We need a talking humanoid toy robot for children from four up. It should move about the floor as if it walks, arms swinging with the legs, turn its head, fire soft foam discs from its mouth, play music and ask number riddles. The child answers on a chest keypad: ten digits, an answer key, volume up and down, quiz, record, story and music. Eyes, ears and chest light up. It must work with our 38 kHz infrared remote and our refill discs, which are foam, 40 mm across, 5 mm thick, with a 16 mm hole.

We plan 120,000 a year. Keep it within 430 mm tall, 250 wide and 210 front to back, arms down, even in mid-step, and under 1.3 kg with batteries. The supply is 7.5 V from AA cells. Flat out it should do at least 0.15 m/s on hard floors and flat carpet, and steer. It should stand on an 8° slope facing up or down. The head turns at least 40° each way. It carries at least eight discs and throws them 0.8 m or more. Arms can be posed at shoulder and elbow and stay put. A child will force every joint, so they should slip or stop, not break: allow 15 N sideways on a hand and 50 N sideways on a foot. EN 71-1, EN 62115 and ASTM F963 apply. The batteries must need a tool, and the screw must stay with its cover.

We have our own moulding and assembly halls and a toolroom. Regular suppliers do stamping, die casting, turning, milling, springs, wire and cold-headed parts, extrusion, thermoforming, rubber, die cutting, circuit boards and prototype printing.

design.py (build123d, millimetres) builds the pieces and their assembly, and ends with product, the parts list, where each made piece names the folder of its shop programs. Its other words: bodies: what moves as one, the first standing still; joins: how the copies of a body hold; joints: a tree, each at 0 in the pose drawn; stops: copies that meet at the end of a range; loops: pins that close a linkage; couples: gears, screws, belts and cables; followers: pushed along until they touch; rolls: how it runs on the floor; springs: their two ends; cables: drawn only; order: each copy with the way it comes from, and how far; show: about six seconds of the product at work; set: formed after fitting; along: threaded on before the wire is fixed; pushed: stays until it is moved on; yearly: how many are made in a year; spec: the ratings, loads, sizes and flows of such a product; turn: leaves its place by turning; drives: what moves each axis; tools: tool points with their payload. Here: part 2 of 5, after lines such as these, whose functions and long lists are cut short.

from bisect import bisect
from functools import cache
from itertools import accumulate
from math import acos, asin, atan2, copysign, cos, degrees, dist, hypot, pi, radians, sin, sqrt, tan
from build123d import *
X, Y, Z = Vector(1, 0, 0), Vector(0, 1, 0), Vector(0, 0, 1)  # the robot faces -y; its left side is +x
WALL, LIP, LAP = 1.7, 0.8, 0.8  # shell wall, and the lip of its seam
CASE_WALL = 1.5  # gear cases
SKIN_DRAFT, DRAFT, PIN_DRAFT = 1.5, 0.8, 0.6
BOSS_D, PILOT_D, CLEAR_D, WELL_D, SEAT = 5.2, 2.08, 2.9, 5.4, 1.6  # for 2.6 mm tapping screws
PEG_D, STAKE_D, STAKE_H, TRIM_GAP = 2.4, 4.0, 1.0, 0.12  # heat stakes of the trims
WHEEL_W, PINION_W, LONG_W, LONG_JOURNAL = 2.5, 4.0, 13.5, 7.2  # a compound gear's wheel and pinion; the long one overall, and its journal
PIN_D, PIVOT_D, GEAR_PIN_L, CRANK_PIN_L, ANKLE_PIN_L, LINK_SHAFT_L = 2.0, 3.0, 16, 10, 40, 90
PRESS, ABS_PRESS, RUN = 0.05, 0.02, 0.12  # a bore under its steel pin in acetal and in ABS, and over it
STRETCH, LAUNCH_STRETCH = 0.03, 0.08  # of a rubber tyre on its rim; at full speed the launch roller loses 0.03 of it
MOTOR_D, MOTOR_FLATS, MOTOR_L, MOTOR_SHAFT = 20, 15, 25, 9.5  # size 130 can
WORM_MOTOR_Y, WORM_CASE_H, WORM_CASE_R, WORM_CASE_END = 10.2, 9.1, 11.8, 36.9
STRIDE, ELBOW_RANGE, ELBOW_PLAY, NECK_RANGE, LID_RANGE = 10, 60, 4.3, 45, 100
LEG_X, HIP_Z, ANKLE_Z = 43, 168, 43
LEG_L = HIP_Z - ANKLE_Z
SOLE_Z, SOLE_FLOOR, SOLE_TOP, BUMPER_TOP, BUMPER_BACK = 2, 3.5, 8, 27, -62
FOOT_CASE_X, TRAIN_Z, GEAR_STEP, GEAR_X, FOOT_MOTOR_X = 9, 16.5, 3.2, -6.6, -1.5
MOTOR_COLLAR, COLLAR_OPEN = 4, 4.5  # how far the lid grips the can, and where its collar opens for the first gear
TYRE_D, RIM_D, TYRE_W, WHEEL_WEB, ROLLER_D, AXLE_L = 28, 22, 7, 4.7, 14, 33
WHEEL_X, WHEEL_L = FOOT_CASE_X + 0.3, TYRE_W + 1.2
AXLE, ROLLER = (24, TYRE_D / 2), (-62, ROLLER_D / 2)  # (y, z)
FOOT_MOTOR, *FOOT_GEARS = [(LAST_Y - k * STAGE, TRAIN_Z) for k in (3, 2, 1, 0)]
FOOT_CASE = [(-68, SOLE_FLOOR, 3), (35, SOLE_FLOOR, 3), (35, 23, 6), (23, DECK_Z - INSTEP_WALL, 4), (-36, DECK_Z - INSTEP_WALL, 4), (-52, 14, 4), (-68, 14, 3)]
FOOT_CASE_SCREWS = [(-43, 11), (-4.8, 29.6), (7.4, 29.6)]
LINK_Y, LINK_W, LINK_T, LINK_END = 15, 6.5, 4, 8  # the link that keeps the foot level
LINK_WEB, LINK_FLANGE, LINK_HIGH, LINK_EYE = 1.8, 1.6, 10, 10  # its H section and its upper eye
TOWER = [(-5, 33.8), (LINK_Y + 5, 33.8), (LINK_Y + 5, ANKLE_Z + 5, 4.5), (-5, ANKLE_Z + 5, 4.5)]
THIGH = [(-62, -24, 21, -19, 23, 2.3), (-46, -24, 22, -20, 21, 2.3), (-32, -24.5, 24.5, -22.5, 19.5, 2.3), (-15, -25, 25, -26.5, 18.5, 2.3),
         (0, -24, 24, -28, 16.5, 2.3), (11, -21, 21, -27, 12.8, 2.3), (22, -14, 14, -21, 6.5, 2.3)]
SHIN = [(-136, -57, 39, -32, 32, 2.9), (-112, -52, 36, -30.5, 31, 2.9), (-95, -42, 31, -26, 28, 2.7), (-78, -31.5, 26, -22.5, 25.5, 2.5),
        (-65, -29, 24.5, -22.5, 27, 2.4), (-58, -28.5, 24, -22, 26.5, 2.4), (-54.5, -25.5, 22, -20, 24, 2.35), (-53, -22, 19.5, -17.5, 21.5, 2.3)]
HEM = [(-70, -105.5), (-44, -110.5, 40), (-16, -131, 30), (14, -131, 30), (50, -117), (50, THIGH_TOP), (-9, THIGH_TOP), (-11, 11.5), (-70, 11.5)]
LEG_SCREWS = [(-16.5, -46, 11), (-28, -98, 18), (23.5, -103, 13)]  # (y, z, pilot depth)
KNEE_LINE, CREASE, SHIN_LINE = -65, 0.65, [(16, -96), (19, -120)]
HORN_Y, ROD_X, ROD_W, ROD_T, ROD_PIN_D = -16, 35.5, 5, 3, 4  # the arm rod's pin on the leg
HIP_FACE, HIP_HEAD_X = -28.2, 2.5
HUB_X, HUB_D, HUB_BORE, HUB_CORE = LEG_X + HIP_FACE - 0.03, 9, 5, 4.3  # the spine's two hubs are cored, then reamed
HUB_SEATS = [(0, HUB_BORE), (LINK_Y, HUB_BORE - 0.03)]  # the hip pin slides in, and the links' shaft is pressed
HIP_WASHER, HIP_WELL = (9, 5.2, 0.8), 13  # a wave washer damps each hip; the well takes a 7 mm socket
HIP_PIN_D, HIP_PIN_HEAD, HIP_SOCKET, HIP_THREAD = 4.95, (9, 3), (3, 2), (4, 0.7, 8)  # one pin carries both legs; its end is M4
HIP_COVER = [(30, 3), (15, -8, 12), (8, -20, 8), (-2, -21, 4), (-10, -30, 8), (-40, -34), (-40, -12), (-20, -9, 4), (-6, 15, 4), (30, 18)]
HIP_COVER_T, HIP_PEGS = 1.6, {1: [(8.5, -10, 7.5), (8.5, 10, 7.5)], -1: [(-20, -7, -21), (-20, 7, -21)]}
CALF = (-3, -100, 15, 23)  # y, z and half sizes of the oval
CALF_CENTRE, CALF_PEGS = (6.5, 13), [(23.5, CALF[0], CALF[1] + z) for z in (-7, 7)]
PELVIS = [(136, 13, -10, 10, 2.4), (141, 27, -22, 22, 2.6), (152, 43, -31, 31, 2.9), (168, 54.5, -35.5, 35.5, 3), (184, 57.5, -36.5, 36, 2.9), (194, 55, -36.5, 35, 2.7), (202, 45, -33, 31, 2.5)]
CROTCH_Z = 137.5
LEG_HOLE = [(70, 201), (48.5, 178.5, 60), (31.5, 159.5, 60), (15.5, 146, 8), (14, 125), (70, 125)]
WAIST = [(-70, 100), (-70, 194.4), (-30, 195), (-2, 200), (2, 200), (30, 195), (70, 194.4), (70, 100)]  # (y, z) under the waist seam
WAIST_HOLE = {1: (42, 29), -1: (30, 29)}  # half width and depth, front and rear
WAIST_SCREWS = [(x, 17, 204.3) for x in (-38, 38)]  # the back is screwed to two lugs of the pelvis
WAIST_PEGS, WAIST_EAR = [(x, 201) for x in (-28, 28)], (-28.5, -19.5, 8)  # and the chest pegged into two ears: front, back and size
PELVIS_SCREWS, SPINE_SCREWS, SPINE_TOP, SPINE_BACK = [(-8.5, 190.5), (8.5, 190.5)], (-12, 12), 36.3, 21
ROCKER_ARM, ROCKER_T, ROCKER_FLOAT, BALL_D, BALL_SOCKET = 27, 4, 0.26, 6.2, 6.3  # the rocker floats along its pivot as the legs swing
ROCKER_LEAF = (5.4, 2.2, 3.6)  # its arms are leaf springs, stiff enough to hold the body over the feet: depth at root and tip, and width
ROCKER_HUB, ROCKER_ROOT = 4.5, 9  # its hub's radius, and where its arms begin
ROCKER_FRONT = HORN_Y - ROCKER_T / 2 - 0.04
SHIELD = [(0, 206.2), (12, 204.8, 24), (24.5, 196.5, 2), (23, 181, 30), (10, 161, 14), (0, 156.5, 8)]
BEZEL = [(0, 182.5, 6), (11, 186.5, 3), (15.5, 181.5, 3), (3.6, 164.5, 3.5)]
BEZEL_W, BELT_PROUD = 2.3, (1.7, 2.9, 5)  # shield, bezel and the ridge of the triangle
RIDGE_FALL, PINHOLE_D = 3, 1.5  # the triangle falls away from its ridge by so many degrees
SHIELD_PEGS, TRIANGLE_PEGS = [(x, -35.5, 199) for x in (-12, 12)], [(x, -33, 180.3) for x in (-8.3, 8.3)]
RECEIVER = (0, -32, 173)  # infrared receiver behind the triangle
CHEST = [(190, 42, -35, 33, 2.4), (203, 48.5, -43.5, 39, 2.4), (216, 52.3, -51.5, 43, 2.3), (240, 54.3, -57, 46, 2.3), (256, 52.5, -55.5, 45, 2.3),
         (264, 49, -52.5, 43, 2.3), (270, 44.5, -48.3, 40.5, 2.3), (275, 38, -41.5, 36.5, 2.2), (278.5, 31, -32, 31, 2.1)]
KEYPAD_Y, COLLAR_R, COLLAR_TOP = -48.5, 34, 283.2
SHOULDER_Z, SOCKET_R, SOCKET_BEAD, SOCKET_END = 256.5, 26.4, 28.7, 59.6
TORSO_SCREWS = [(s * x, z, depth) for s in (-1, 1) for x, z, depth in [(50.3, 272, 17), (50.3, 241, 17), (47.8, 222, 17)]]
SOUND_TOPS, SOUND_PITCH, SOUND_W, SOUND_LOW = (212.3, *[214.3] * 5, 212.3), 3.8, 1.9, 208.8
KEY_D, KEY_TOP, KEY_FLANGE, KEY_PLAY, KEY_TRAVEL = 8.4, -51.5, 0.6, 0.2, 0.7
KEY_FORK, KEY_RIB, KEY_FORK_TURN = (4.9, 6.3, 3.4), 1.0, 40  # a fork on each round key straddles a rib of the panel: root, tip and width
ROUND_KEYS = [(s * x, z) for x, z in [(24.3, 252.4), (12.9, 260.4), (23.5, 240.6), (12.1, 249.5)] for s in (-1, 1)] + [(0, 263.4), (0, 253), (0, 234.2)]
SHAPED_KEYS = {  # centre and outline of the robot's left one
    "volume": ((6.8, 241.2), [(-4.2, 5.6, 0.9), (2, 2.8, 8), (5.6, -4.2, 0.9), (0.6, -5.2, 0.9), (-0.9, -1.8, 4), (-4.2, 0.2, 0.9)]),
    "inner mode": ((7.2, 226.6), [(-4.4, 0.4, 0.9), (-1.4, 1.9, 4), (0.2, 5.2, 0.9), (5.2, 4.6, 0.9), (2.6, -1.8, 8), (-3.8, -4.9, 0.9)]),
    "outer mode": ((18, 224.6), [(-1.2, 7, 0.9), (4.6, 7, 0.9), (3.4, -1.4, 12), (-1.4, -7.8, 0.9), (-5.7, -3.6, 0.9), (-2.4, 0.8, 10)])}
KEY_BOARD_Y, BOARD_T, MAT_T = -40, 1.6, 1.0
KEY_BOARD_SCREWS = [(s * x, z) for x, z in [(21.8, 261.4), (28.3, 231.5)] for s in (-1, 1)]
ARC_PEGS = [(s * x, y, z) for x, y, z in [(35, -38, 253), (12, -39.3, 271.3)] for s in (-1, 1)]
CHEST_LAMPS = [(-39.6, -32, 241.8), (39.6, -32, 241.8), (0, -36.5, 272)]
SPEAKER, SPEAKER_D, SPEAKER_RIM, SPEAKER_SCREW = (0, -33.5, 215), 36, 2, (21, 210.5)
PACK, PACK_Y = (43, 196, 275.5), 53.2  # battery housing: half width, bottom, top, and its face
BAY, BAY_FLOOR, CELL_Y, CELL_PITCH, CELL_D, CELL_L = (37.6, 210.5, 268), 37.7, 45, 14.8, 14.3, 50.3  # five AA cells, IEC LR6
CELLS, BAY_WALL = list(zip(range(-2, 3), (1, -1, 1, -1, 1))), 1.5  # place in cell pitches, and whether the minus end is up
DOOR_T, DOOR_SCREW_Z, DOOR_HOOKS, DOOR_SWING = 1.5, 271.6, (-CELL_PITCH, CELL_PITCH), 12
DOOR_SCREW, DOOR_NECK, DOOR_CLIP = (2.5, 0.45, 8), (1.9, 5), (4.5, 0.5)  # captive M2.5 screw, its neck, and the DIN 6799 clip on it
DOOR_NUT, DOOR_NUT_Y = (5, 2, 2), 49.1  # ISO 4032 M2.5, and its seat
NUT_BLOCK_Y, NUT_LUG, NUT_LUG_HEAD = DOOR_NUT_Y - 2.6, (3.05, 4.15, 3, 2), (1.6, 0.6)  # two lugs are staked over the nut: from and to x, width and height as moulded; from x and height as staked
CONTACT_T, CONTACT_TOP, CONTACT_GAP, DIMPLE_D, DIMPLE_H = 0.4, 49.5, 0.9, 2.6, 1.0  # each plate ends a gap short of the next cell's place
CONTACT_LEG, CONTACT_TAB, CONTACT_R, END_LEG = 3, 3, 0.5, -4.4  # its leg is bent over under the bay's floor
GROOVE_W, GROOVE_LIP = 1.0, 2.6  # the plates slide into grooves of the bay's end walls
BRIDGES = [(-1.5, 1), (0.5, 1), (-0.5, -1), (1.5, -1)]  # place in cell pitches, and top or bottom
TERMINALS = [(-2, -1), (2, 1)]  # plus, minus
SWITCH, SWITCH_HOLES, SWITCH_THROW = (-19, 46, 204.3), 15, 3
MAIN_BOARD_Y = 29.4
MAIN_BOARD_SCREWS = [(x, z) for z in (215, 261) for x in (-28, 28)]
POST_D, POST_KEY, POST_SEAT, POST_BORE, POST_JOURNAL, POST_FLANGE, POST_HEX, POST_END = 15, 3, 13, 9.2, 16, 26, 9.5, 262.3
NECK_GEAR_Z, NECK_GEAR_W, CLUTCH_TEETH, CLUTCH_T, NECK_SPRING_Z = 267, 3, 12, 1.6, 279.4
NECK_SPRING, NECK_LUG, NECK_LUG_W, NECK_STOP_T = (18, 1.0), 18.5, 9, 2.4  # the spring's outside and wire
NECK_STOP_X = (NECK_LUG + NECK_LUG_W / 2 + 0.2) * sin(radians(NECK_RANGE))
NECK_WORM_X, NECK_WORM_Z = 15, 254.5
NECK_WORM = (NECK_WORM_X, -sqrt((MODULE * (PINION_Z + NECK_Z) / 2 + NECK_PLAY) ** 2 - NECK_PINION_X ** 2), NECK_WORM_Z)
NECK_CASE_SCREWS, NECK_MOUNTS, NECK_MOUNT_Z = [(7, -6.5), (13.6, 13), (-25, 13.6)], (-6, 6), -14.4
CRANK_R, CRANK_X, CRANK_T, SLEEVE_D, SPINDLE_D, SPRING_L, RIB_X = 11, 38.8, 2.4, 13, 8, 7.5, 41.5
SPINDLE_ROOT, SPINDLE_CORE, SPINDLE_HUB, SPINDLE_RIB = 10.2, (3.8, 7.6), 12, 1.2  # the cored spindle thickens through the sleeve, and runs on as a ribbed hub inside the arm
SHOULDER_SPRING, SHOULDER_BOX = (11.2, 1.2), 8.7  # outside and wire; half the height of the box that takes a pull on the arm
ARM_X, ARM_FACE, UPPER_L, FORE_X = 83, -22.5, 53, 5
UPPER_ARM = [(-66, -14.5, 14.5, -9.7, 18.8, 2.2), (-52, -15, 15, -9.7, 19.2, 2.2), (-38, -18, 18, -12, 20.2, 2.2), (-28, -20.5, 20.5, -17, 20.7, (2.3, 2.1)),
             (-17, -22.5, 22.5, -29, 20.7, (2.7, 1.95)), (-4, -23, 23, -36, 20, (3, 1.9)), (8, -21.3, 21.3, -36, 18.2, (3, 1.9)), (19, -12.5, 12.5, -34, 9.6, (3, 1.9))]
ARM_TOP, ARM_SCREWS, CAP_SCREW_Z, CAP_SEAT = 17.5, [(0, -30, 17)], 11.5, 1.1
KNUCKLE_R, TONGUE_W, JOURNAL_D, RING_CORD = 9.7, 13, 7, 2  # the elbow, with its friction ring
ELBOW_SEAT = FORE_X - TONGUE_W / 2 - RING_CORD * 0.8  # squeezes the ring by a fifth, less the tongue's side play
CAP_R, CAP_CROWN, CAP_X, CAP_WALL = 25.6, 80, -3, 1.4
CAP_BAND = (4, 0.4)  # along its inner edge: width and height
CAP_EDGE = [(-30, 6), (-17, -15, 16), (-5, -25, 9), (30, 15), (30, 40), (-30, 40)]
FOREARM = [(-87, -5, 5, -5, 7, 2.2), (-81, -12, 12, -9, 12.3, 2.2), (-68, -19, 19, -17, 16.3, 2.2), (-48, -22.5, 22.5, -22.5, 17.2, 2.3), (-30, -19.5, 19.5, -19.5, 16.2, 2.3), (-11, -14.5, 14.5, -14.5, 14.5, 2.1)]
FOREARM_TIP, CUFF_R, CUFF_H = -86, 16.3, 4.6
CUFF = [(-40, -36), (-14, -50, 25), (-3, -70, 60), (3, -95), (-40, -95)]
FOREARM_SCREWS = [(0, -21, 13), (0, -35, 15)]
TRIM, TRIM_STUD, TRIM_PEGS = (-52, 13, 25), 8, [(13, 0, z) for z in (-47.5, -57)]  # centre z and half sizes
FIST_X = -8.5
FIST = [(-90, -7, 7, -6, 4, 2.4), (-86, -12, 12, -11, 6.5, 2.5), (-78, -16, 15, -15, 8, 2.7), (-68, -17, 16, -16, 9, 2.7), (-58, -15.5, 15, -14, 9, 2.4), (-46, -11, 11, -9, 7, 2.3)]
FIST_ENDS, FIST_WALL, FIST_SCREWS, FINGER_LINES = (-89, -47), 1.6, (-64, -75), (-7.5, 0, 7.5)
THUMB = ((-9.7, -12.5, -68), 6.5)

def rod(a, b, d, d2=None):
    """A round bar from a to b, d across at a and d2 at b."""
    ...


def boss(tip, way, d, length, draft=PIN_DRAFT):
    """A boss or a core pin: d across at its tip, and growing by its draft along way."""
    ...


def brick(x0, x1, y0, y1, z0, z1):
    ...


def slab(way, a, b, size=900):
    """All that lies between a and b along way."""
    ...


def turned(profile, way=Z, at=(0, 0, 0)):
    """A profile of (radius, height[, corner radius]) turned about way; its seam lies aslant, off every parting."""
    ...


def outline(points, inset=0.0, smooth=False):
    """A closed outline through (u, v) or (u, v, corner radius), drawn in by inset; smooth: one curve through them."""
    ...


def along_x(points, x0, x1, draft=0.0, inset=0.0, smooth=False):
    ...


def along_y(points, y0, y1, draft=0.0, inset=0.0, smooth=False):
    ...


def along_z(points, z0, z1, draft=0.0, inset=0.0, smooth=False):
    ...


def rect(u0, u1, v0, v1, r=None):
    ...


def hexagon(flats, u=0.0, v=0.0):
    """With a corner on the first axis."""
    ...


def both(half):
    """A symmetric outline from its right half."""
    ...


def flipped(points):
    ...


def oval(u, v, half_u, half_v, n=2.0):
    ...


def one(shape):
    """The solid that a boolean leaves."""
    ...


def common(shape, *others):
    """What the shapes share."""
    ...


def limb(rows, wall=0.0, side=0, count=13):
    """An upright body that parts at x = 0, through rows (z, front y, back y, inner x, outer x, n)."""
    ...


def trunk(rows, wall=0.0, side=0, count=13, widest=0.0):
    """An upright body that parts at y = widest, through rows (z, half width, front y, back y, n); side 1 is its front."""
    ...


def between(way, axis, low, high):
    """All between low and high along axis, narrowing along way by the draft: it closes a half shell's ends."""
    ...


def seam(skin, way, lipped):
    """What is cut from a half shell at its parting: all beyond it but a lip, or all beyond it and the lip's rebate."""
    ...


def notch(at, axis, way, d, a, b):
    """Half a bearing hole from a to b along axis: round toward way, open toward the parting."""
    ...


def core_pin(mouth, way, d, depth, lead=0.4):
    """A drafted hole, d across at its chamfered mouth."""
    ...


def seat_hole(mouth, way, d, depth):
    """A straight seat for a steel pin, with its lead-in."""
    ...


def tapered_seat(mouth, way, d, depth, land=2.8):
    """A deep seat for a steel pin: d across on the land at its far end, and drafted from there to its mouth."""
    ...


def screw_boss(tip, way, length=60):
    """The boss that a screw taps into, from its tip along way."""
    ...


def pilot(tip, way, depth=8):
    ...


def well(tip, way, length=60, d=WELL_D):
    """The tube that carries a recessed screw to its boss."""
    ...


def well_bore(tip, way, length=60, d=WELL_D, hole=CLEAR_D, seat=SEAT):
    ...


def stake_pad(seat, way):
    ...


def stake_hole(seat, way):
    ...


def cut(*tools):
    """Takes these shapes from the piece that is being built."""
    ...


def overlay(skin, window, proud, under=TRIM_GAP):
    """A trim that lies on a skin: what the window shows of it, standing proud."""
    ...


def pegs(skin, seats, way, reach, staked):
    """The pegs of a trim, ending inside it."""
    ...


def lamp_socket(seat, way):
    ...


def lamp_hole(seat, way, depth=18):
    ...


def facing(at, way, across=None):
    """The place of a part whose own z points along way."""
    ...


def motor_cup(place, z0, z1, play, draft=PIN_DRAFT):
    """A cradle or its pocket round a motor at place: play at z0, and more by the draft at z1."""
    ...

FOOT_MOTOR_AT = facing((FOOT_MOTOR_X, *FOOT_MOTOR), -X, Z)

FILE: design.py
def motor_collar():
    """Reaches from the lid round the front of the can, and so holds the pinion in mesh; it is open toward the first gear."""
    (y, z), mouth, root = FOOT_MOTOR, -MOTOR_COLLAR, FOOT_CASE_X - CASE_WALL / 2 + FOOT_MOTOR_X
    lead_in = motor_cup(FOOT_MOTOR_AT, mouth + 0.8, mouth - 0.1, 0.05, 25)
    floor = along_x(rect(y - 7.5, y + 7.5, SOLE_FLOOR + 0.8, z - 7), 0, CASE_WALL / 2 - FOOT_CASE_X, -PIN_DRAFT)
    shape = motor_cup(FOOT_MOTOR_AT, mouth, root, 1.3).fuse(floor).cut(motor_cup(FOOT_MOTOR_AT, root + 1, mouth - 1, -0.04), lead_in)
    return one(common(shape, along_x(rect(y - 15, y + COLLAR_OPEN, 0, 40), 4, -10, -PIN_DRAFT)))


def foot_case(side):
    """A half of the foot's gear case; its tower carries the ankle pin and the link's pin. Side 1 holds the motor."""
    way, inside = X * side, FOOT_CASE_X - CASE_WALL
    at = lambda x, spot: (x * side, *spot)
    with BuildPart() as part:
        add(along_x(FOOT_CASE, 0, FOOT_CASE_X * side, DRAFT))
        add(along_x(TOWER, inside * side, FOOT_CASE_X * side))
        cut(along_x(FOOT_CASE, 0, inside * side, DRAFT, CASE_WALL))
        for k, spot in enumerate(FOOT_GEARS):
            face = (GEAR_X + k * GEAR_STEP + (WHEEL_W + PINION_W) * (side > 0)) * side + 0.1
            add(boss(at(face, spot), way, 4.4, inside + 0.5 - face))
            cut(tapered_seat(at(face, spot), way, PIN_D + 0.05, GEAR_PIN_L / 2 - face, 0.5))
        add([boss(at(LINK_T / 2 + 0.2, (y, ANKLE_Z)), way, 7, 6) for y in (0, LINK_Y)])
        cut(tapered_seat(at(LINK_T / 2 + 0.2, (0, ANKLE_Z)), way, PIVOT_D + (-ABS_PRESS if side > 0 else 0.05), 7), tapered_seat(at(LINK_T / 2 + 0.2, (LINK_Y, ANKLE_Z)), way, PIVOT_D + 0.05, 5.8, 0.5))
        add(boss(at(4, ROLLER), way, 5.6, 4))
        cut(seat_hole(at(inside, AXLE), way, PIN_D + RUN, 2), tapered_seat(at(4, ROLLER), way, PIN_D + RUN, 5.2, 2))
        add([screw_boss(at(0, spot), way, inside + 0.5) for spot in FOOT_CASE_SCREWS])
        if side > 0:
            cut(*(pilot(at(0, spot), way, 7.5) for spot in FOOT_CASE_SCREWS))
            add(motor_cup(FOOT_MOTOR_AT, -MOTOR_L - CASE_WALL, FOOT_MOTOR_X - inside, CASE_WALL))
            cut(motor_cup(FOOT_MOTOR_AT, -MOTOR_L, FOOT_MOTOR_X - inside + 0.5, 0.05), rod((20, *FOOT_MOTOR), (30, *FOOT_MOTOR), 13))
        else:
            cut(*(boss(at(FOOT_CASE_X + 0.1, spot), -way, CLEAR_D, 10) for spot in FOOT_CASE_SCREWS), rod((-10, *FOOT_MOTOR), (-7, *FOOT_MOTOR), 3))
            add(motor_collar())
            add([boss((FOOT_MOTOR_X, FOOT_MOTOR[0] - 2.5, TRAIN_Z + z), way, 3, 6.5) for z in (-6.5, 6.5)])  # they hold the motor in its cup
    return part.part


def make_foot_case():
    return foot_case(1)


def make_foot_case_lid():
    return foot_case(-1)


def disc_wheel(d, flange):
    """Hub, web and rim; z runs out from the gear case. The bore's floor stops it on the axle."""
    r, w, mid = d / 2, WHEEL_L, WHEEL_WEB
    rim = [(r - 1.6, 1), (r + flange, 1), (r + flange, 2), (r, 2)] if flange else [(r - 1.6, 1), (r - 0.15, 1), (r, mid)]
    with BuildPart() as part:
        add(turned([(0, 0), (2.4, 0), (2.5, mid - 0.8), (r - 1.7, mid - 0.8), *rim, (r - 0.08, w), (r - 1.6, w), (r - 1.7, mid + 0.8), (2.5, mid + 0.8), (2.4, w), (0, w)]))
        cut(seat_hole((0, 0, 0), Z, PIN_D - PRESS, AXLE_L / 2 - WHEEL_X))
    return part.part


def make_wheel():
    return disc_wheel(RIM_D, 1)


def make_free_roller():
    return disc_wheel(ROLLER_D, 0)


def make_tyre():
    """Drawn as moulded; it is stretched onto its rim."""
    r, bore, w = TYRE_D / 2, RIM_D / 2 * (1 - STRETCH), WHEEL_L
    with BuildPart() as part:
        add(turned([(bore, 2), (r, 2, 1), (r, w, 1), (bore - 0.08, w)]))
    return part.part


# ---------------------------------------------------------------- leg: the left one is drawn
@cache
def thigh_skin(wall, side):
    return limb(THIGH, wall, side, 11)


@cache
def shin_skin(wall, side):
    return limb(SHIN, wall, side, 21)


@cache
def leg_skin(wall, side):
    shin = shin_skin(wall, side) if wall < 1.5 else limb([(z - 1.5 * (z > -60), *sizes) for z, *sizes in SHIN], wall, side, 21)
    return one(shin.fuse(thigh_skin(wall, side)))


def leg_hem(side):
    return along_x(HEM, -8 * side, 45 * side, -DRAFT)


def shin_crease(side):
    """The step beside the shin's front panel: a wall along the line, and a floor that runs out the way the mould opens."""
    (x0, z0), (x1, z1) = SHIN_LINE
    line = [Vector(side * (x0 + (x1 - x0) * k / 4), -80, z0 + (z1 - z0) * k / 4) for k in range(5)]
    floor = [min((point for point, _ in shin_skin(0, side).find_intersection_points(Axis(at, Y))), key=lambda point: point.Y) + Y * CREASE for at in line]
    return Solid.extrude(Face(Wire([Edge.make_spline(floor), *Wire.make_polygon([floor[-1], line[-1], line[0], floor[0]], close=False).edges()])), X * side * 5)


@cache
def leg_half(side):
    """Side 1 is the outer half, with the lip and the bosses; the screws go in from the inner one."""
    way, joint, ankle = X * side, -LAP, (side * (FOOT_CASE_X + 0.3), 0, -LEG_L)
    rod_face, seats = ROD_X - LEG_X, HIP_PEGS[side] + CALF_PEGS * (side > 0)
    inside = [boss(ankle, way, 7, 30), along_x(rect(-0.65, 0.65, -LEG_L, 13 - LEG_L), ankle[0] + side * 0.3, side * 40, -PIN_DRAFT), *(stake_pad(seat, way) for seat in seats)]
    if side > 0:
        inside += [screw_boss((joint, y, z), way) for y, z, _ in LEG_SCREWS]
        inside += [well((joint, 0, 0), way, 30, HIP_WELL), along_x(rect(LINK_Y - 4, LINK_Y + 4, -12.2, -10.8), LINK_T / 2 + 0.4, 30, -PIN_DRAFT), boss((0, HORN_Y, 0), way, 6.6, 30)]
    else:
        inside += [well((joint, y, z), way) for y, z, _ in LEG_SCREWS]
        inside += [boss((joint, 0, 0), way, HUB_D - 0.5, 30), well((rod_face - 0.2, HORN_Y, 0), way, 30, BALL_SOCKET)]
    with BuildPart() as part:
        add(common(leg_skin(0, side), leg_hem(side)))
        cut(leg_skin(WALL, side).cut(*inside))
        cut(seam(lambda wall: leg_skin(wall, side), way, side > 0))
        cut(shin_crease(side), one(brick(-3 * side, 25 * side, -40, -23, KNEE_LINE, KNEE_LINE + 1).cut(shin_skin(0.35, side))))
        if side > 0:
            add(boss((rod_face + ROD_T + 0.2, HORN_Y, 0), way, 6.3, 5))
            cut(*(pilot((joint, y, z), way, depth) for y, z, depth in LEG_SCREWS), core_pin((rod_face + ROD_T + 0.2, HORN_Y, 0), way, ROD_PIN_D + 0.1, 13, 0.15),
                well_bore((joint, 0, 0), way, 30, HIP_WELL, HIP_PIN_D + RUN, HIP_HEAD_X - joint))
        else:
            add([boss((rod_face + ROD_T + 3, HORN_Y, 0), way, ROD_PIN_D - 0.1, ROD_T + 4), boss((HIP_FACE, 0, 0), X, HUB_D - 0.5, 1.8)])
            r = HUB_BORE / 2
            travel = LINK_Y * sin(radians(STRIDE)) + r
            cut(*(well_bore((joint, y, z), way) for y, z, _ in LEG_SCREWS), boss((rod_face - 2, HORN_Y, 0), way, BALL_SOCKET, 30),
                tapered_seat((joint, 0, 0), way, HIP_PIN_D + RUN, joint - HIP_FACE + 0.1), along_x(rect(LINK_Y - r - 0.4, LINK_Y + r + 0.2, -travel, travel, r - 0.1), -15, -35, -PIN_DRAFT))  # the slot's ends stop the stride
        cut(core_pin(ankle, way, PIVOT_D + 0.35, 19.6), *(stake_hole(seat, way) for seat in seats))
    return part.part


def make_left_leg_outer():
    return leg_half(1)


def make_left_leg_inner():
    return leg_half(-1)


def make_right_leg_outer():
    return mirror(leg_half(1), Plane.YZ)


def make_right_leg_inner():
    return mirror(leg_half(-1), Plane.YZ)


def hip_cover(side, staked):
    """The same front and back, so both legs take the same pair."""
    skin = lambda wall: thigh_skin(wall - 0.1, side)
    with BuildPart() as part:
        add(overlay(skin, common(along_y(HIP_COVER, -40, 40), slab(X * side, 0.05, 50)), HIP_COVER_T))
        add(pegs(skin, HIP_PEGS[side], X * side, HIP_COVER_T / 2, staked))
    return part.part


def make_hip_cover_outer():
    """Goes on after the hip pin, so its pegs are cemented."""
    return hip_cover(1, False)


def make_hip_cover_inner(staked=True):
    return hip_cover(-1, staked)


def calf_window(half_y, half_z, inset=0.0):
    return along_x(oval(*CALF[:2], half_y, half_z), 20, 42, 6, inset - 0.8, smooth=True)


def calf_skin(wall):
    return shin_skin(wall, 1)


@cache
def calf_oval():
    with BuildPart() as part:
        add(overlay(calf_skin, calf_window(*CALF[2:]), 3.4))
        cut(*(stake_hole(seat, X) for seat in CALF_PEGS))
    return part.part


@cache
def calf_centre(staked):
    """Its pegs hold the oval too."""
    with BuildPart() as part:
        add(overlay(calf_skin, calf_window(*CALF_CENTRE, -0.5), 4.8, 3.4 + TRIM_GAP))
        add(pegs(calf_skin, CALF_PEGS, X, 4.2, staked))
    return part.part


def make_left_calf_oval():
    return calf_oval()


def make_right_calf_oval():
    return mirror(calf_oval(), Plane.YZ)


def make_left_calf_centre(staked=True):
    return calf_centre(staked)


def make_right_calf_centre(staked=True):
    return mirror(calf_centre(staked), Plane.YZ)


def make_leg_link():
    """Two eyes and a shank along x, of H section, as it is a strut when the toe is pressed down."""
    half, low, high = LINK_W / 2, LINK_T / 2 - 0.1, LINK_HIGH / 2
    side = [(0, low), (14, low), (30, high), (LEG_L - 22, high), (LEG_L - 7, low), (LEG_L, low)]
    with BuildPart() as part:
        with BuildSketch():
            Circle(LINK_EYE / 2)
            with Locations((LEG_L, 0)):
                Circle(LINK_END / 2)
        extrude(amount=LINK_T / 2, both=True)
        add(brick(0, LEG_L, 0.5 - half, half - 0.5, -LINK_WEB / 2, LINK_WEB / 2))
        for s in (-1, 1):
            flange = rect(1, LEG_L - 1, s * half, s * (half - LINK_FLANGE))
            add(common(one(along_z(flange, 0, high + 1, PIN_DRAFT).fuse(along_z(flange, 0, -high - 1, PIN_DRAFT))), along_y(side + [(x, -z) for x, z in side[::-1]], -9, 9)))
        cut(*(seat_hole((x, 0, -LINK_T / 2), Z, d + RUN, LINK_T + 1) for x, d in ((0, HUB_BORE), (LEG_L, PIVOT_D))))
    return part.part


ROD_L = hypot(CRANK_R - HORN_Y, SHOULDER_Z - HIP_Z)


def make_arm_rod():
    """Two eyes and a shank along x."""
    with BuildPart() as part:
        with BuildSketch():
            with Locations((0, 0), (ROD_L, 0)):
                Circle(LINK_END / 2)
            Rectangle(ROD_L, ROD_W, align=(Align.MIN, Align.CENTER))
        extrude(amount=ROD_T / 2, both=True)
        cut(*(seat_hole((x, 0, -ROD_T / 2), Z, ROD_PIN_D + 0.2, ROD_T + 1) for x in (0, ROD_L)))
    return part.part


def make_spine(reamed=True):
    """Carries the hip pin, the links' shaft and the rocker, and ties the pelvis to the torso; origin on the hip axis."""
    half, face = HUB_X, HORN_Y + ROCKER_T / 2 + ROCKER_FLOAT
    with BuildPart() as part:
        add(along_x([(face + 0.8, -6, 2), (-4, -12, 3), (SPINE_BACK - 1, -12), (SPINE_BACK - 1, SPINE_TOP), (7, SPINE_TOP, 2), (-3, 13, 4), (face + 0.8, 6, 2)], -1.5, 1.5))
        for s in (-1, 1):
            add([boss((s * half, y, 0), -X * s, HUB_D, half) for y in (0, LINK_Y)])
            add([along_x(rect(0, LINK_Y, u * 2.7, u * 4.1), s * (half - 0.4), 0, -PIN_DRAFT) for u in (-1, 1)])  # they box the hubs against the twist of the stride's stops
        add([rod((0, 8, z), (0, SPINE_BACK, z), BOSS_D + 0.2) for z in (*SPINE_SCREWS, SPINE_TOP)])
        add(turned([(0, 2), (2.5, 2), (2.5, -face - 3), (4, -face - 1.5), (4, -face), (2.7, -face), (2.7, -ROCKER_FRONT), (0, -ROCKER_FRONT)], -Y))
        cut(*(pilot((0, SPINE_BACK, z), -Y, 10) for z in (*SPINE_SCREWS, SPINE_TOP)), pilot((0, ROCKER_FRONT, 0), Y, 11))
        for s in (-1, 1):
            cut(*(tapered_seat((s * half, y, 0), -X * s, HUB_CORE, half) for y in (0, LINK_Y)))
            if reamed:
                cut(*(seat_hole((s * half, y, 0), -X * s, d, half) for y, d in HUB_SEATS))
    return part.part


def make_rocker():
    """Its balls lie in the legs' sockets, so that one leg goes back as the other goes forward. If both are forced the same way, its arms spring until the stride's stops take the load."""
    root, tip, wide = (size / 2 for size in ROCKER_LEAF)
    edge = [(0, ROCKER_HUB + 0.5, ROCKER_HUB), (ROCKER_ROOT, root, 12), (ROCKER_ARM - 1, tip)]
    with BuildPart() as part:
        Cylinder(ROCKER_HUB, ROCKER_T)
        add(along_z(both(edge + [(x, -y, *r) for x, y, *r in edge[::-1]]), -wide, wide))
        with Locations((-ROCKER_ARM, 0), (ROCKER_ARM, 0)):
            Sphere(BALL_D / 2, rotation=(20, 80, 0))
            Cylinder(1.1, BALL_D + 1, mode=Mode.SUBTRACT)
        Hole(2.8)
    return part.part


# ---------------------------------------------------------------- arm: the left one is drawn
def elbow_outline():
    """The upper arm's end from the side: flat behind, round about the elbow, and cut back in front for the forearm to fold."""
    a, r = radians(ELBOW_RANGE), KNUCKLE_R
    corner = (-r * tan(a / 2), -UPPER_L - r)
    return [(40, corner[1]), (*corner, r), (-40, corner[1] + (40 + corner[0]) * tan(a)), (-40, 40), (40, 40)]


@cache
def upper_arm_skin(wall, side):
    shape = common(limb(UPPER_ARM, wall, side), along_x(elbow_outline(), -8 * side, 40 * side, DRAFT, wall - 0.15))
    return common(shape, slab(X, ARM_FACE + wall, 50)) if side < 0 else shape


def elbow_slot(side):
    return along_x(rect(-25, 10.3, -UPPER_L - 15, -UPPER_L + 9.9), FORE_X + side * (TONGUE_W / 2 + 0.2), -2 * side, -DRAFT)


def spindle_hub():
    """Inside the arm; its ribs lead a sideways pull on the fist from the shell into the spindle."""
    top, foot, half = ARM_FACE + SPINDLE_HUB, ARM_FACE + WALL / 2, SPINDLE_RIB / 2
    return [boss((top + 0.5, 0, 0), -X, SPINDLE_ROOT, top + 0.5 - foot),
            *(along_x(rib, foot, top, PIN_DRAFT) for rib in (rect(-half, half, ARM_SCREWS[0][1], CAP_SCREW_Z), rect(-30, 30, -half, half)))]


@cache
def upper_arm_half(side):
    way, joint, ring = X * side, -LAP, ELBOW_SEAT
    elbow = lambda x: (x, 0, -UPPER_L)
    if side > 0:
        inside = [screw_boss((joint, y, z), way) for y, z, _ in ARM_SCREWS] + [screw_boss((CAP_SEAT, 0, CAP_SCREW_Z), way), boss(elbow(FORE_X + TONGUE_W / 2 + 0.2), way, 9.4, 12)]
    else:
        inside = [well((joint, y, z), way) for y, z, _ in ARM_SCREWS] + [well((-CAP_SEAT, 0, CAP_SCREW_Z), way), well(elbow(ring), way, 20, 8.4), *spindle_hub()]
    edge = lambda inset: along_x(elbow_outline(), -8 * side, 40 * side, DRAFT, inset)
    rim = common(edge(0.1).cut(edge(3)), along_x(rect(-30, -1, -UPPER_L - 20, -UPPER_L + 14), -8 * side, 30 * side, DRAFT))
    with BuildPart() as part:
        add(common(upper_arm_skin(0, side), between(way, Z, -100, ARM_TOP)))
        add(common(limb(UPPER_ARM, -1.1, side), rim))  # the bead round the elbow's opening
        cut(upper_arm_skin(WALL, side).cut(*inside))
        cut(seam(lambda wall: upper_arm_skin(wall, side), way, side > 0))
        cut(elbow_slot(side))
        if side > 0:
            add(boss(elbow(ring), way, JOURNAL_D, TONGUE_W + 3))
            cut(*(pilot((joint, y, z), way, depth) for y, z, depth in ARM_SCREWS), pilot((CAP_SEAT, 0, CAP_SCREW_Z), way, 12), pilot(elbow(ring), way, 19))
        else:
            tip = CRANK_X - SPRING_L - ARM_X
            add(turned([(0, tip), (SPINDLE_D / 2 - 0.3, tip), (SPINDLE_D / 2 - 0.2, tip + SPRING_L), (SPINDLE_ROOT / 2, ARM_FACE), (SPINDLE_ROOT / 2, ARM_FACE + 1), (0, ARM_FACE + 1)], X))
            cut(*(well_bore((joint, y, z), way) for y, z, _ in ARM_SCREWS), well_bore((-CAP_SEAT, 0, CAP_SCREW_Z), way), well_bore(elbow(ring), way, 20),
                pilot((tip, 0, 0), X), rod((tip + 9.5, 0, 0), (ARM_FACE + SPINDLE_HUB + 1, 0, 0), *SPINDLE_CORE))
    return part.part


def make_left_upper_arm_outer():
    return upper_arm_half(1)


def make_left_upper_arm_inner():
    return upper_arm_half(-1)


def make_right_upper_arm_outer():
    return mirror(upper_arm_half(1), Plane.YZ)


def make_right_upper_arm_inner():
    return mirror(upper_arm_half(-1), Plane.YZ)

def cap_skin(wall):
    """A ball that tapers toward the torso, with a drafted skirt below the shoulder axis."""
    r, x0 = CAP_R - wall, ARM_FACE - wall * 2
    flank = lambda r, s: [Edge.make_three_point_arc((CAP_X, s * r), (CAP_X + r / sqrt(2), s * r / sqrt(2)), (CAP_X + r, 0)),
                          Edge.make_tangent_arc((CAP_X, s * r), (-1, 0), (x0, s * (r - (x0 - CAP_X) ** 2 / (2 * (CAP_CROWN - wall)))))]
    plan = lambda r, z: Pos(0, 0, z) * Wire([*(edges := flank(r, 1) + flank(r, -1)), Edge.make_line(edges[1] @ 1, edges[3] @ 1)])
    half = Wire([*(edges := flank(r, 1)), *Wire.make_polygon([edges[1] @ 1, (x0, 0), (CAP_X + r, 0)], close=False).edges()])
    return one(Solid.revolve(Face(half), 180, Axis.X).fuse(Solid.make_loft([plan(r, 0), plan(r + 30 * tan(radians(SKIN_DRAFT)), -30)], ruled=True)))


def make_shoulder_cap():
    """The arm's top screw passes through its tab."""
    with BuildPart() as part:
        add(common(cap_skin(0), along_y(CAP_EDGE, -40, 40), between(Z, X, ARM_FACE + 0.5, 60)))
        add(common(cap_skin(-CAP_BAND[1]), along_y(CAP_EDGE, -40, 40), between(Z, X, ARM_FACE + 0.5, ARM_FACE + 0.5 + CAP_BAND[0])))
        cut(cap_skin(CAP_WALL).cut(along_z(rect(-0.8, 0.8, -4, 4), CAP_SCREW_Z - 4, 30, -PIN_DRAFT)))
        cut(rod((-3, 0, CAP_SCREW_Z), (3, 0, CAP_SCREW_Z), CLEAR_D))
    return part.part


@cache
def forearm_body(wall, side):
    return limb(FOREARM, wall, side, 15)


@cache
def forearm_skin(wall, side):
    """With the cuff's bead and half of the elbow's tongue."""
    way, top = X * side, -KNUCKLE_R - 0.4
    cuff = turned([(0, top - CUFF_H), (CUFF_R, top - CUFF_H, 2), (CUFF_R, top - 0.8, 1.7), (0, top)]) if wall < 0.6 else None
    r = KNUCKLE_R - 0.3
    tongue = along_x([(-r, -16), (r, -16), (r, r, r - 0.05), (-r, r, r - 0.05)], -8 * side, (TONGUE_W / 2 - wall * 0.8) * side, DRAFT, wall * 0.8)
    shape = common(forearm_body(wall, side), between(way, Z, FOREARM_TIP + wall, top - 0.9 - wall * 0.8))
    return one(shape.fuse(tongue, common(cuff, slab(way, -2, 30)))) if cuff else one(shape.fuse(tongue))


def cuff_opening():
    return along_y(CUFF, -40, 40)


def forearm_half(side):
    """The same front and back, so both arms take the same pair."""
    way, joint = X * side, -LAP
    inside = [boss((joint, 0, 0), way, JOURNAL_D + 3, 12, SKIN_DRAFT)]
    if side > 0:
        inside += [screw_boss((joint, y, z), way) for y, z, _ in FOREARM_SCREWS] + [stake_pad(seat, way) for seat in TRIM_PEGS] + [boss((1, 0, z), way, BOSS_D + 0.1, 30, DRAFT) for z in FIST_SCREWS]
    else:
        inside += [well((joint, y, z), way) for y, z, _ in FOREARM_SCREWS]
    with BuildPart() as part:
        add(forearm_skin(0, side))
        cut(forearm_skin(WALL, side).cut(*inside))
        cut(seam(lambda wall: forearm_skin(wall, side), way, side > 0))
        cut(cuff_opening(), boss((side * (TONGUE_W / 2 + 0.1), 0, 0), -way, JOURNAL_D + 0.4, 10, DRAFT))
        if side > 0:
            add([boss((FIST_X + 6, 0, z), way, BOSS_D - 0.1, 6, DRAFT) for z in FIST_SCREWS])
            cut(*(pilot((joint, y, z), way, depth) for y, z, depth in FOREARM_SCREWS), *(pilot((FIST_X + 6, 0, z), way, 16) for z in FIST_SCREWS), *(stake_hole(seat, way) for seat in TRIM_PEGS))
        else:
            cut(*(well_bore((joint, y, z), way) for y, z, _ in FOREARM_SCREWS), slab(Z, -100, CUFF[2][1]))
    return part.part


def make_forearm_outer():
    return forearm_half(1)


def make_forearm_inner():
    return forearm_half(-1)


def trim_skin(wall):
    return forearm_body(wall, 1)


def make_forearm_trim():
    z, half_y, half_z = TRIM
    with BuildPart() as part:
        add(overlay(trim_skin, along_x(oval(0, z, half_y, half_z), 8, 30, 6, -0.8, smooth=True), 1.8))
        cut(*(stake_hole(seat, X) for seat in TRIM_PEGS))
    return part.part


def make_forearm_stud(staked=True):
    """The pale round centre; its pegs hold the trim too."""
    with BuildPart() as part:
        add(turned([(0, 15), (TRIM_STUD + 0.8, 15), (TRIM_STUD, 21.4, 1.2), (3, 22), (0, 22)], X, (0, 0, TRIM[0])))
        cut(trim_skin(-1.8 - TRIM_GAP))
        add(pegs(trim_skin, TRIM_PEGS, X, 3, staked))
    return part.part


@cache
def fist_skin(wall, side):
    """Origin in the fist's own seam."""
    low, high = FIST_ENDS
    shape = common(limb(FIST, wall, side, 11), between(X * side, Z, low + wall, high + 3 * wall))
    (x, y, z), r = THUMB
    return one(shape.fuse(turned([(0, wall - r), (r - wall - 0.1, wall - r, r - wall - 0.3), (r - wall + 0.2, 0.6 + wall / 8 - x), (0, 0.6 + wall / 8 - x)], X, (x, y, z)))) if side < 0 else shape


@cache
def fist_half(side):
    """Side -1 is the palm with thumb and fingers, 1 the back; two screws hold both on the forearm's bosses."""
    way = X * side
    tubes = [well((0, 0, z), way) if side < 0 else boss((0, 0, z), way, 8, 20) for z in FIST_SCREWS]
    with BuildPart() as part:
        add(common(fist_skin(0, side), slab(way, 0, 40)))
        cut(fist_skin(FIST_WALL, side).cut(*tubes))
        if side < 0:
            cut(*Compound([along_x(rect(y - 0.4, y + 0.4, -95, -79), 1, -30, -DRAFT) for y in FINGER_LINES]).cut(limb(FIST, 0.6, side, 11)).solids())
            cut(*(well_bore((0, 0, z), way) for z in FIST_SCREWS))
        else:
            cut(*(well_bore((0, 0, z), way, 20, BOSS_D + 0.2, CLEAR_D, 6) for z in FIST_SCREWS))
    return part.part


def make_left_fist_palm():
    return fist_half(-1)


def make_left_fist_back():
    return fist_half(1)


def make_right_fist_palm():
    return mirror(fist_half(-1), Plane.YZ)


def make_right_fist_back():
    return mirror(fist_half(1), Plane.YZ)


def make_arm_crank():
    """Turns in the torso and carries the arm's spindle; a spring presses the arm on its sleeve's end. z runs outward."""
    length = ARM_X + ARM_FACE - CRANK_X
    with BuildPart() as part:
        with BuildSketch():
            Circle(8.5)
            with Locations((CRANK_R / 2 + 2, 0)):
                SlotCenterToCenter(CRANK_R - 4, 7)
        extrude(amount=CRANK_T)
        add([boss((0, 0, length), -Z, SLEEVE_D - 0.4, length - 1), boss((CRANK_R, 0, -4), Z, ROD_PIN_D - 0.05, 5)])
        cut(rod((0, 0, 0), (0, 0, length), SPINDLE_D - 0.2, SPINDLE_ROOT + 0.2))
    return part.part


# ---------------------------------------------------------------- pelvis: side 1 is the front
def waist(lift=0.0):
    return along_x(WAIST, -90, 90, inset=-lift)


@cache
def pelvis_body(wall, side):
    return trunk(PELVIS, wall, side)


@cache
def pelvis_skin(wall, side):
    return common(pelvis_body(wall, side), common(waist(-wall), between(-Y * side, Z, CROTCH_Z + wall, 300)))


def pelvis_openings(side):
    """For the legs, and through the waist."""
    w, d = WAIST_HOLE[side]
    return [*(along_y(points, 6 * side, -60 * side, DRAFT) for points in (LEG_HOLE, flipped(LEG_HOLE))),
            common(along_z([(w + 0.3, 9), (w, -12, 12), (20, -d, 20), (-20, -d, 20), (-w, -12, 12), (-w - 0.3, 9)], 190, 204).rotate(Axis.Z, 90 - 90 * side), waist(0.3)).cut(waist(-WALL - 0.3))]


def waist_lug(side, x, z, near, far, d):
    """A boss along y on a web, which stands on the deck and runs on under it to the wall."""
    way = -Y * side
    rib = common(along_y(rect(x - 0.6, x + 0.6, 192.5, z), near, -45 * side, -PIN_DRAFT), pelvis_skin(WALL / 2, side))
    return [boss((x, far, z), -way, d, abs(far - near)), one(along_y(rect(x - 1, x + 1, 190, z), far, near, -PIN_DRAFT).cut(waist(-WALL / 2))), rib]


def make_pelvis_front():
    way, (x, y, z) = -Y, RECEIVER
    with BuildPart() as part:
        add(pelvis_skin(0, 1))
        cut(pelvis_skin(WALL, 1).cut(*(screw_boss((x, -14, z), way) for x, z in PELVIS_SCREWS), along_y(rect(-4.3, 4.3, z - 4.7, z + 4.7), y + 3, -45, -DRAFT)))
        cut(seam(lambda wall: pelvis_skin(wall, 1), way, False))
        cut(*pelvis_openings(1))
        for u, v in WAIST_PEGS:
            add(waist_lug(1, u, v, WAIST_EAR[1], WAIST_EAR[0], WAIST_EAR[2]))
            cut(boss((u, WAIST_EAR[0] - 0.1, v), Y, BOSS_D + 0.15, 10))
        cut(*(pilot((x, -14, z), way, 19) for x, z in PELVIS_SCREWS), *(boss(Vector(seat) + Y * 3, way, STAKE_D + 1.3, 10) for seat in TRIANGLE_PEGS), brick(-3.1, 3.1, y + 4, y, z - 3.5, z + 3.5), boss((0, y + 0.5, z), way, 4.4, 9))
    return part.part


def pelvis_wells():
    return [(x, -14, z) for x, z in PELVIS_SCREWS] + [(0, SPINE_BACK, HIP_Z + z) for z in SPINE_SCREWS]


def make_pelvis_rear():
    with BuildPart() as part:
        add(pelvis_skin(0, -1))
        cut(pelvis_skin(WALL, -1))
        cut(seam(lambda wall: pelvis_skin(wall, -1), Y, True))
        cut(*pelvis_openings(-1))
        add([one(common(well(tip, Y), pelvis_body(WALL / 2, 0))) for tip in pelvis_wells()])
        add([shape for x, y, z in WAIST_SCREWS for shape in waist_lug(-1, x, z, 0, y, BOSS_D)])
        cut(*(well_bore(tip, Y) for tip in pelvis_wells()), *(pilot(tip, -Y, 9) for tip in WAIST_SCREWS))
    return part.part


@cache
def belt_skin(wall):
    """The pelvis, and the chest's underside where the shield reaches over the waist."""
    return one(pelvis_body(wall, 1).fuse(common(chest_body(wall, 1), slab(Z, 191, 211))))


def belt_holes():
    return [*(stake_hole(seat, -Y) for seat in TRIANGLE_PEGS), boss(RECEIVER, -Y, 4.4, 12)]


def make_belt_shield(staked=True):
    """Staked to the chest; the pads behind the triangle locate it in the pelvis."""
    with BuildPart() as part:
        add(overlay(belt_skin, along_y(both(SHIELD), -25, -55, 3, -0.7), BELT_PROUD[0]))
        add(pegs(lambda wall: chest_body(wall, 1), SHIELD_PEGS, -Y, 0.9, staked))
        add([common(stake_pad(seat, -Y), pelvis_body(-0.9, 1)) for seat in TRIANGLE_PEGS])
        cut(*belt_holes())
    return part.part


def make_belt_bezel():
    with BuildPart() as part:
        add(overlay(lambda wall: pelvis_body(wall, 1), along_y(both(BEZEL), -32, -45, 5, -0.6), BELT_PROUD[1], BELT_PROUD[0] + 0.05))
        cut(*belt_holes())
    return part.part


def make_belt_triangle(staked=True):
    """The infrared window; its pegs hold the bezel too."""
    skin, fall = (lambda wall: pelvis_body(wall, 1)), 20 * tan(radians(RIDGE_FALL))
    ridge = lambda z, y: Pos(0, y - BELT_PROUD[2], z) * outline([(0, 0), (20, fall), (20, 9), (-20, 9), (-20, fall)])
    roof = Solid.make_loft([ridge(160, -34.9), ridge(190, -37)], ruled=True)
    with BuildPart() as part:
        add(one(common(roof, along_y(both(BEZEL), -32, -45, 5, BEZEL_W - 0.6)).cut(skin(-BELT_PROUD[1] - 0.05))))
        add(pegs(skin, TRIANGLE_PEGS, -Y, 3.6, staked))
        cut(boss(RECEIVER, -Y, PINHOLE_D - 0.15, 12))
    return part.part


def make_receiver():
    """38 kHz infrared receiver; z is the way it looks."""
    with BuildPart() as part:
        Box(6, 6.8, 3, align=(Align.CENTER, Align.CENTER, Align.MAX))
        add(turned([(0, -1), (2, -1), (2, 1.8, 1.5), (0, 1.8)]))
    return part.part


# ---------------------------------------------------------------- torso: side 1 is the front
@cache
def chest_body(wall, side):
    return trunk(CHEST, wall, side, 15)


@cache
def torso_skin(wall, side):
    """Chest, neck collar and shoulder sockets, with the keypad's flat in front and the battery housing behind."""
    way, r, bead, end = -Y * side, SOCKET_R - wall, SOCKET_BEAD - wall, SOCKET_END + 2
    half = [(r, 20), (r, end - 8), (bead, end - 6.5, 1.5), (bead, end - 2.2 - wall / 2, 1.6), (bead - 3, end)] if wall < 0.6 else [(r, 20), (r, end)]
    sockets = [common(turned([(0, 20), *half, (0, end)], X * s * side, (0, 0, SHOULDER_Z)).rotate(Axis.Z, 90 - 90 * side), between(way, X, wall - SOCKET_END, SOCKET_END - wall)) for s in (-1, 1)]
    collar = common(rod((0, 0, 262), (0, 0, 290), 2 * (COLLAR_R - wall)).rotate(Axis.Z, 90 * side), between(way, Z, 200, COLLAR_TOP - wall))
    w, low, high = PACK
    parts = [common(shape, slab(way, -3.5, 90)) for shape in (collar, *sockets)]
    if side > 0:
        return one(common(chest_body(wall, side), slab(Y, KEYPAD_Y + wall, 50)).fuse(*parts))
    return one(chest_body(wall, side).fuse(*parts, along_y(rect(-w, w, low, high, 4), PACK_Y - wall, 10, -DRAFT, wall)))


def torso_bearings(side):
    way = -Y * side
    return [*(notch((0, 0, SHOULDER_Z), X * s, way, SLEEVE_D + 0.2, RIB_X - 1, SOCKET_END + 0.1) for s in (-1, 1)), notch((0, 0, 0), Z, way, POST_JOURNAL + 0.25, COLLAR_TOP - 3, COLLAR_TOP + 0.1)]


def shoulder_ribs(way):
    """A wall behind each crank, boxed to the socket's end by two more."""
    low, high = SHOULDER_Z - SHOULDER_BOX, SHOULDER_Z + SHOULDER_BOX
    walls = [(RIB_X, RIB_X + 1.2, low, high), *((RIB_X + 0.8, SOCKET_END - 1, z, z + 1.1) for z in (low + 0.1, high - 1.2))]
    return [common(along_y(rect(s * x0, s * x1, z0, z1), -LAP, PACK_Y * way.Y, -PIN_DRAFT), slab(X, 1 - SOCKET_END, SOCKET_END - 1)) for s in (-1, 1) for x0, x1, z0, z1 in walls]


def key_shape(name, hand, grow, y0, y1, draft=0.0):
    """A key's outline, grown, drawn from y0 to y1 about its own centre."""
    if name == "round":
        return rod((0, y0, 0), (0, y1, 0), KEY_D + 2 * grow, KEY_D + 2 * grow - 2 * abs(y1 - y0) * tan(radians(draft)))
    points = SHAPED_KEYS[name][1]
    return along_y(points if hand > 0 else flipped(points), y0, y1, draft, -grow)


def fork_turn(x):
    """A round key's fork points up and toward the middle."""
    return KEY_FORK_TURN - 180 if x > 0 else -KEY_FORK_TURN


def round_key_at(x, z):
    return Pos(x, 0, z) * Rot(0, fork_turn(x), 0)


def key_ribs():
    root, tip, _ = KEY_FORK
    rib = along_y(rect(root + 0.3, tip + 0.3, -KEY_RIB / 2, KEY_RIB / 2), KEYPAD_Y + WALL + 1.5 + KEY_TRAVEL, KEYPAD_Y + 0.5, -PIN_DRAFT)
    return [round_key_at(x, z) * rib for x, z in ROUND_KEYS]


def key_holes():
    spots = [("round", 1, x, z) for x, z in ROUND_KEYS] + [(name, s, s * x, z) for name, ((x, z), _) in SHAPED_KEYS.items() for s in (-1, 1)]
    return [Pos(x, 0, z) * key_shape(name, hand, KEY_PLAY, KEYPAD_Y + WALL + 0.3, KEYPAD_Y - 1) for name, hand, x, z in spots]


def sound_slots():
    places = ((k - (len(SOUND_TOPS) - 1) / 2) * SOUND_PITCH for k in range(len(SOUND_TOPS)))
    return [along_y(rect(x - SOUND_W / 2, x + SOUND_W / 2, SOUND_LOW, top, 0.5), -41.5, -52, 1) for x, top in zip(places, SOUND_TOPS)]


def make_torso_front():
    way, (sx, sy, sz) = -Y, SPEAKER
    clamps = [(s * SPEAKER_SCREW[0], sy + SPEAKER_RIM, SPEAKER_SCREW[1]) for s in (-1, 1)]
    waist_pegs = [(x, WAIST_EAR[1] - 2, z) for x, z in WAIST_PEGS]
    inside = [*(screw_boss((x, -LAP, z), way) for x, z, _ in TORSO_SCREWS), *(screw_boss((x, KEY_BOARD_Y, z), way) for x, z in KEY_BOARD_SCREWS),
              *(screw_boss(tip, way) for tip in clamps), *(stake_pad(seat, way) for seat in ARC_PEGS + SHIELD_PEGS), *(lamp_socket(seat, way) for seat in CHEST_LAMPS), *shoulder_ribs(way), *key_ribs(),
              *(turned([(0, 0), (2.1, 0), (2.5, 0.6), (2.7, 20), (0, 20)], way, tip) for tip in waist_pegs),
              *(along_y(rect(s * 14, s * 19, tip[2] - 0.8, tip[2] + 0.8), sy, -55, -PIN_DRAFT) for s, tip in zip((-1, 1), clamps)), along_y(rect(-0.8, 0.8, sz - 19, sz - 14.6), sy, -55, -PIN_DRAFT)]  # the speaker's seat
    with BuildPart() as part:
        add(torso_skin(0, 1))
        cut(torso_skin(WALL, 1).cut(*inside))
        cut(seam(lambda wall: torso_skin(wall, 1), way, False))
        cut(waist(), *torso_bearings(1))
        cut(*key_holes(), *sound_slots())
        cut(*(pilot((x, -LAP, z), way, depth) for x, z, depth in TORSO_SCREWS), *(pilot((x, KEY_BOARD_Y, z), way, 7) for x, z in KEY_BOARD_SCREWS), *(pilot(tip, way, 9) for tip in clamps + waist_pegs),
            *(stake_hole(seat, way) for seat in ARC_PEGS + SHIELD_PEGS), *(lamp_hole(seat, way) for seat in CHEST_LAMPS))
    return part.part


def bay(grow=0.0):
    w, low, high = BAY
    return along_y(rect(-w, w, low, high, 0.6), BAY_FLOOR - grow, PACK_Y + 3, -PIN_DRAFT, -grow)


def torso_wells():
    return [(x, -LAP, z) for x, z, _ in TORSO_SCREWS] + [(0, SPINE_BACK, HIP_Z + SPINE_TOP), *WAIST_SCREWS]


def contact_place(x, end):
    """A contact against the bay's top (end 1) or bottom wall: its z points at the cells and its y at the door."""
    return facing((x * CELL_PITCH, CONTACT_TOP, BAY[2] if end > 0 else BAY[1]), -Z * end, -X * end)


def contacts():
    """Each plate's place, its half width."""
    return [(contact_place(x, end), cells * CELL_PITCH / 2 - CONTACT_GAP, leg) for spots, cells, leg in ((BRIDGES, 2, 0), (TERMINALS, 1, END_LEG)) for x, end in spots]


def contact_lips():
    """Ribs on the end walls, between the plates and in the corners."""
    edges = {(x + s * cells / 2, end) for spots, cells in ((BRIDGES, 2), (TERMINALS, 1)) for x, end in spots for s in (-1, 1)}
    return [contact_place(x, end) * along_y(rect(-GROOVE_LIP, GROOVE_LIP, -0.8, 2 * GROOVE_W + 0.1), 0, BAY_FLOOR - CONTACT_TOP - 0.5, -PIN_DRAFT) for x, end in sorted(edges)]


def contact_slots():
    """The grooves for the plates' edges, and the slots for their legs."""
    leg_half, floor = CONTACT_LEG / 2 + 0.1, BAY_FLOOR - CONTACT_TOP
    return [place * shape for place, half, leg in contacts() for shape in (along_y(rect(-half - 0.1, half + 0.1, 0, GROOVE_W), floor, 1, -PIN_DRAFT),
                                                                           brick(leg - leg_half, leg + leg_half, floor - BAY_WALL - 0.5, floor + 0.5, 0, GROOVE_W))]


def door_screw_holes():
    """A recess for the clip, the screw's hole, and a pocket that the nut is pressed into from inside."""
    (flats, _, high), z, seat = DOOR_NUT, DOOR_SCREW_Z, DOOR_NUT_Y
    return [rod((0, PACK_Y + 1, z), (0, PACK_Y - DOOR_CLIP[1] - 0.4, z), DOOR_CLIP[0] + 0.7), rod((0, PACK_Y, z), (0, seat - 1, z), CLEAR_D),
            along_y(hexagon(flats - ABS_PRESS * 2, 0, z), seat, seat - high - 0.1), along_y(hexagon(flats + 0.15, 0, z), seat - high - 0.1, BAY_FLOOR - 4, -PIN_DRAFT)]


def hook_windows():
    return [along_y(rect(x - 2.3, x + 2.3, BAY[1] - 3.2, BAY[1] + 0.5), PACK_Y - WALL - 0.05, BAY_FLOOR - 2.5, -PIN_DRAFT) for x in DOOR_HOOKS]


def neck_mounts():
    return [(NECK_WORM[0] + x, NECK_WORM[1] + WORM_CASE_END, NECK_WORM_Z + NECK_MOUNT_Z) for x in NECK_MOUNTS]


def nut_lugs(staked):
    """They keep the door's nut in its pocket when the screwdriver pushes on it: as heat-staked, or as moulded."""
    (inner, outer, wide, high), (reach, thick), face = NUT_LUG, NUT_LUG_HEAD, NUT_BLOCK_Y
    low, top = DOOR_SCREW_Z - wide / 2, DOOR_SCREW_Z + wide / 2
    if staked:
        return [along_y(rect(s * reach, s * outer, low, top), DOOR_NUT_Y - DOOR_NUT[2], face - thick) for s in (-1, 1)]
    return [along_y(rect(s * inner, s * outer, low, top), face + 0.5, face - high, PIN_DRAFT) for s in (-1, 1)]


def make_torso_rear(staked=True):
    wx, wy, wz = SWITCH
    stays = [(0, SPINE_BACK + 2, PACK[1] + 1), *((x, y + 2, z) for x, y, z in WAIST_SCREWS)]  # they tie the waist's wells to the bay and the housing's floor
    board, switch = [(x, MAIN_BOARD_Y, z) for x, z in MAIN_BOARD_SCREWS], [(wx + s * SWITCH_HOLES / 2, wy, wz) for s in (-1, 1)]
    inside = [*(well(tip, Y) for tip in torso_wells()), *(screw_boss(tip, Y, BAY_FLOOR - tip[1]) for tip in board + neck_mounts()), *(screw_boss(tip, Y) for tip in switch),
              along_y(rect(-4.2, 4.2, BAY[2] + 0.5, PACK[2] - 0.5), NUT_BLOCK_Y, PACK_Y, -PIN_DRAFT), bay(BAY_WALL), *shoulder_ribs(Y),
              *(along_y(rect(x - 0.6, x + 0.6, z, BAY[1] - 0.8), y, PACK_Y, -PIN_DRAFT) for x, y, z in stays),
              *(along_y(rect(s * NECK_STOP_X, s * (NECK_STOP_X + NECK_STOP_T), NECK_SPRING_Z - 0.4, COLLAR_TOP), 5, 35, -PIN_DRAFT) for s in (-1, 1)),  # the neck's stops
              *(along_y(rect(s * (ROD_X - 2.3), s * (ROD_X - 1.1), SHOULDER_Z - 4, SHOULDER_Z + 4), CRANK_R - 3, BAY_FLOOR, -PIN_DRAFT) for s in (-1, 1))]  # they keep the rods on their cranks
    with BuildPart() as part:
        add(torso_skin(0, -1))
        cut(torso_skin(WALL, -1).cut(*inside))
        cut(seam(lambda wall: torso_skin(wall, -1), Y, True))
        cut(waist(), *torso_bearings(-1))
        cut(bay().cut(*contact_lips()))
        add([along_y(rect(x - 0.6, x + 0.6, BAY[1] + 8, BAY[2] - 8), BAY_FLOOR + 2.8, BAY_FLOOR - 1) for x in (CELL_PITCH * (k - 1.5) for k in range(4))])
        cut(*(well_bore(tip, Y) for tip in torso_wells()), *(pilot(tip, Y, 7) for tip in board), *(pilot(tip, Y, 20) for tip in neck_mounts()), *(pilot(tip, Y, 6) for tip in switch), *door_screw_holes(),
            brick(wx - 3.6, wx + 3.6, PACK_Y - 3, PACK_Y + 1, wz - 1.8, wz + 1.8), *hook_windows())
        cut(*contact_slots())
        add(nut_lugs(staked))
    return part.part


def make_battery_door():
    (w, low, high), back = BAY, PACK_Y + DOOR_T
    with BuildPart() as part:
        add(along_y(rect(-w - 3, w + 3, low + 0.2, PACK[2] - 0.8, 3), PACK_Y, back, 10))
        for x in DOOR_HOOKS:
            add([brick(x - 2, x + 2, PACK_Y + 0.5, PACK_Y - WALL - 1.4, low + 0.2, low + 1.5), brick(x - 2, x + 2, PACK_Y - WALL - 0.15, PACK_Y - WALL - 1.4, low - 2.5, low + 1.5)])
        add([brick(x - 0.6, x + 0.6, PACK_Y + 0.5, PACK_Y - 2.5, low + 10, high - 12) for x in (-1.5 * CELL_PITCH, 1.5 * CELL_PITCH)])
        cut(rod((0, PACK_Y - 1, DOOR_SCREW_Z), (0, back + 1, DOOR_SCREW_Z), CLEAR_D))
    return part.part
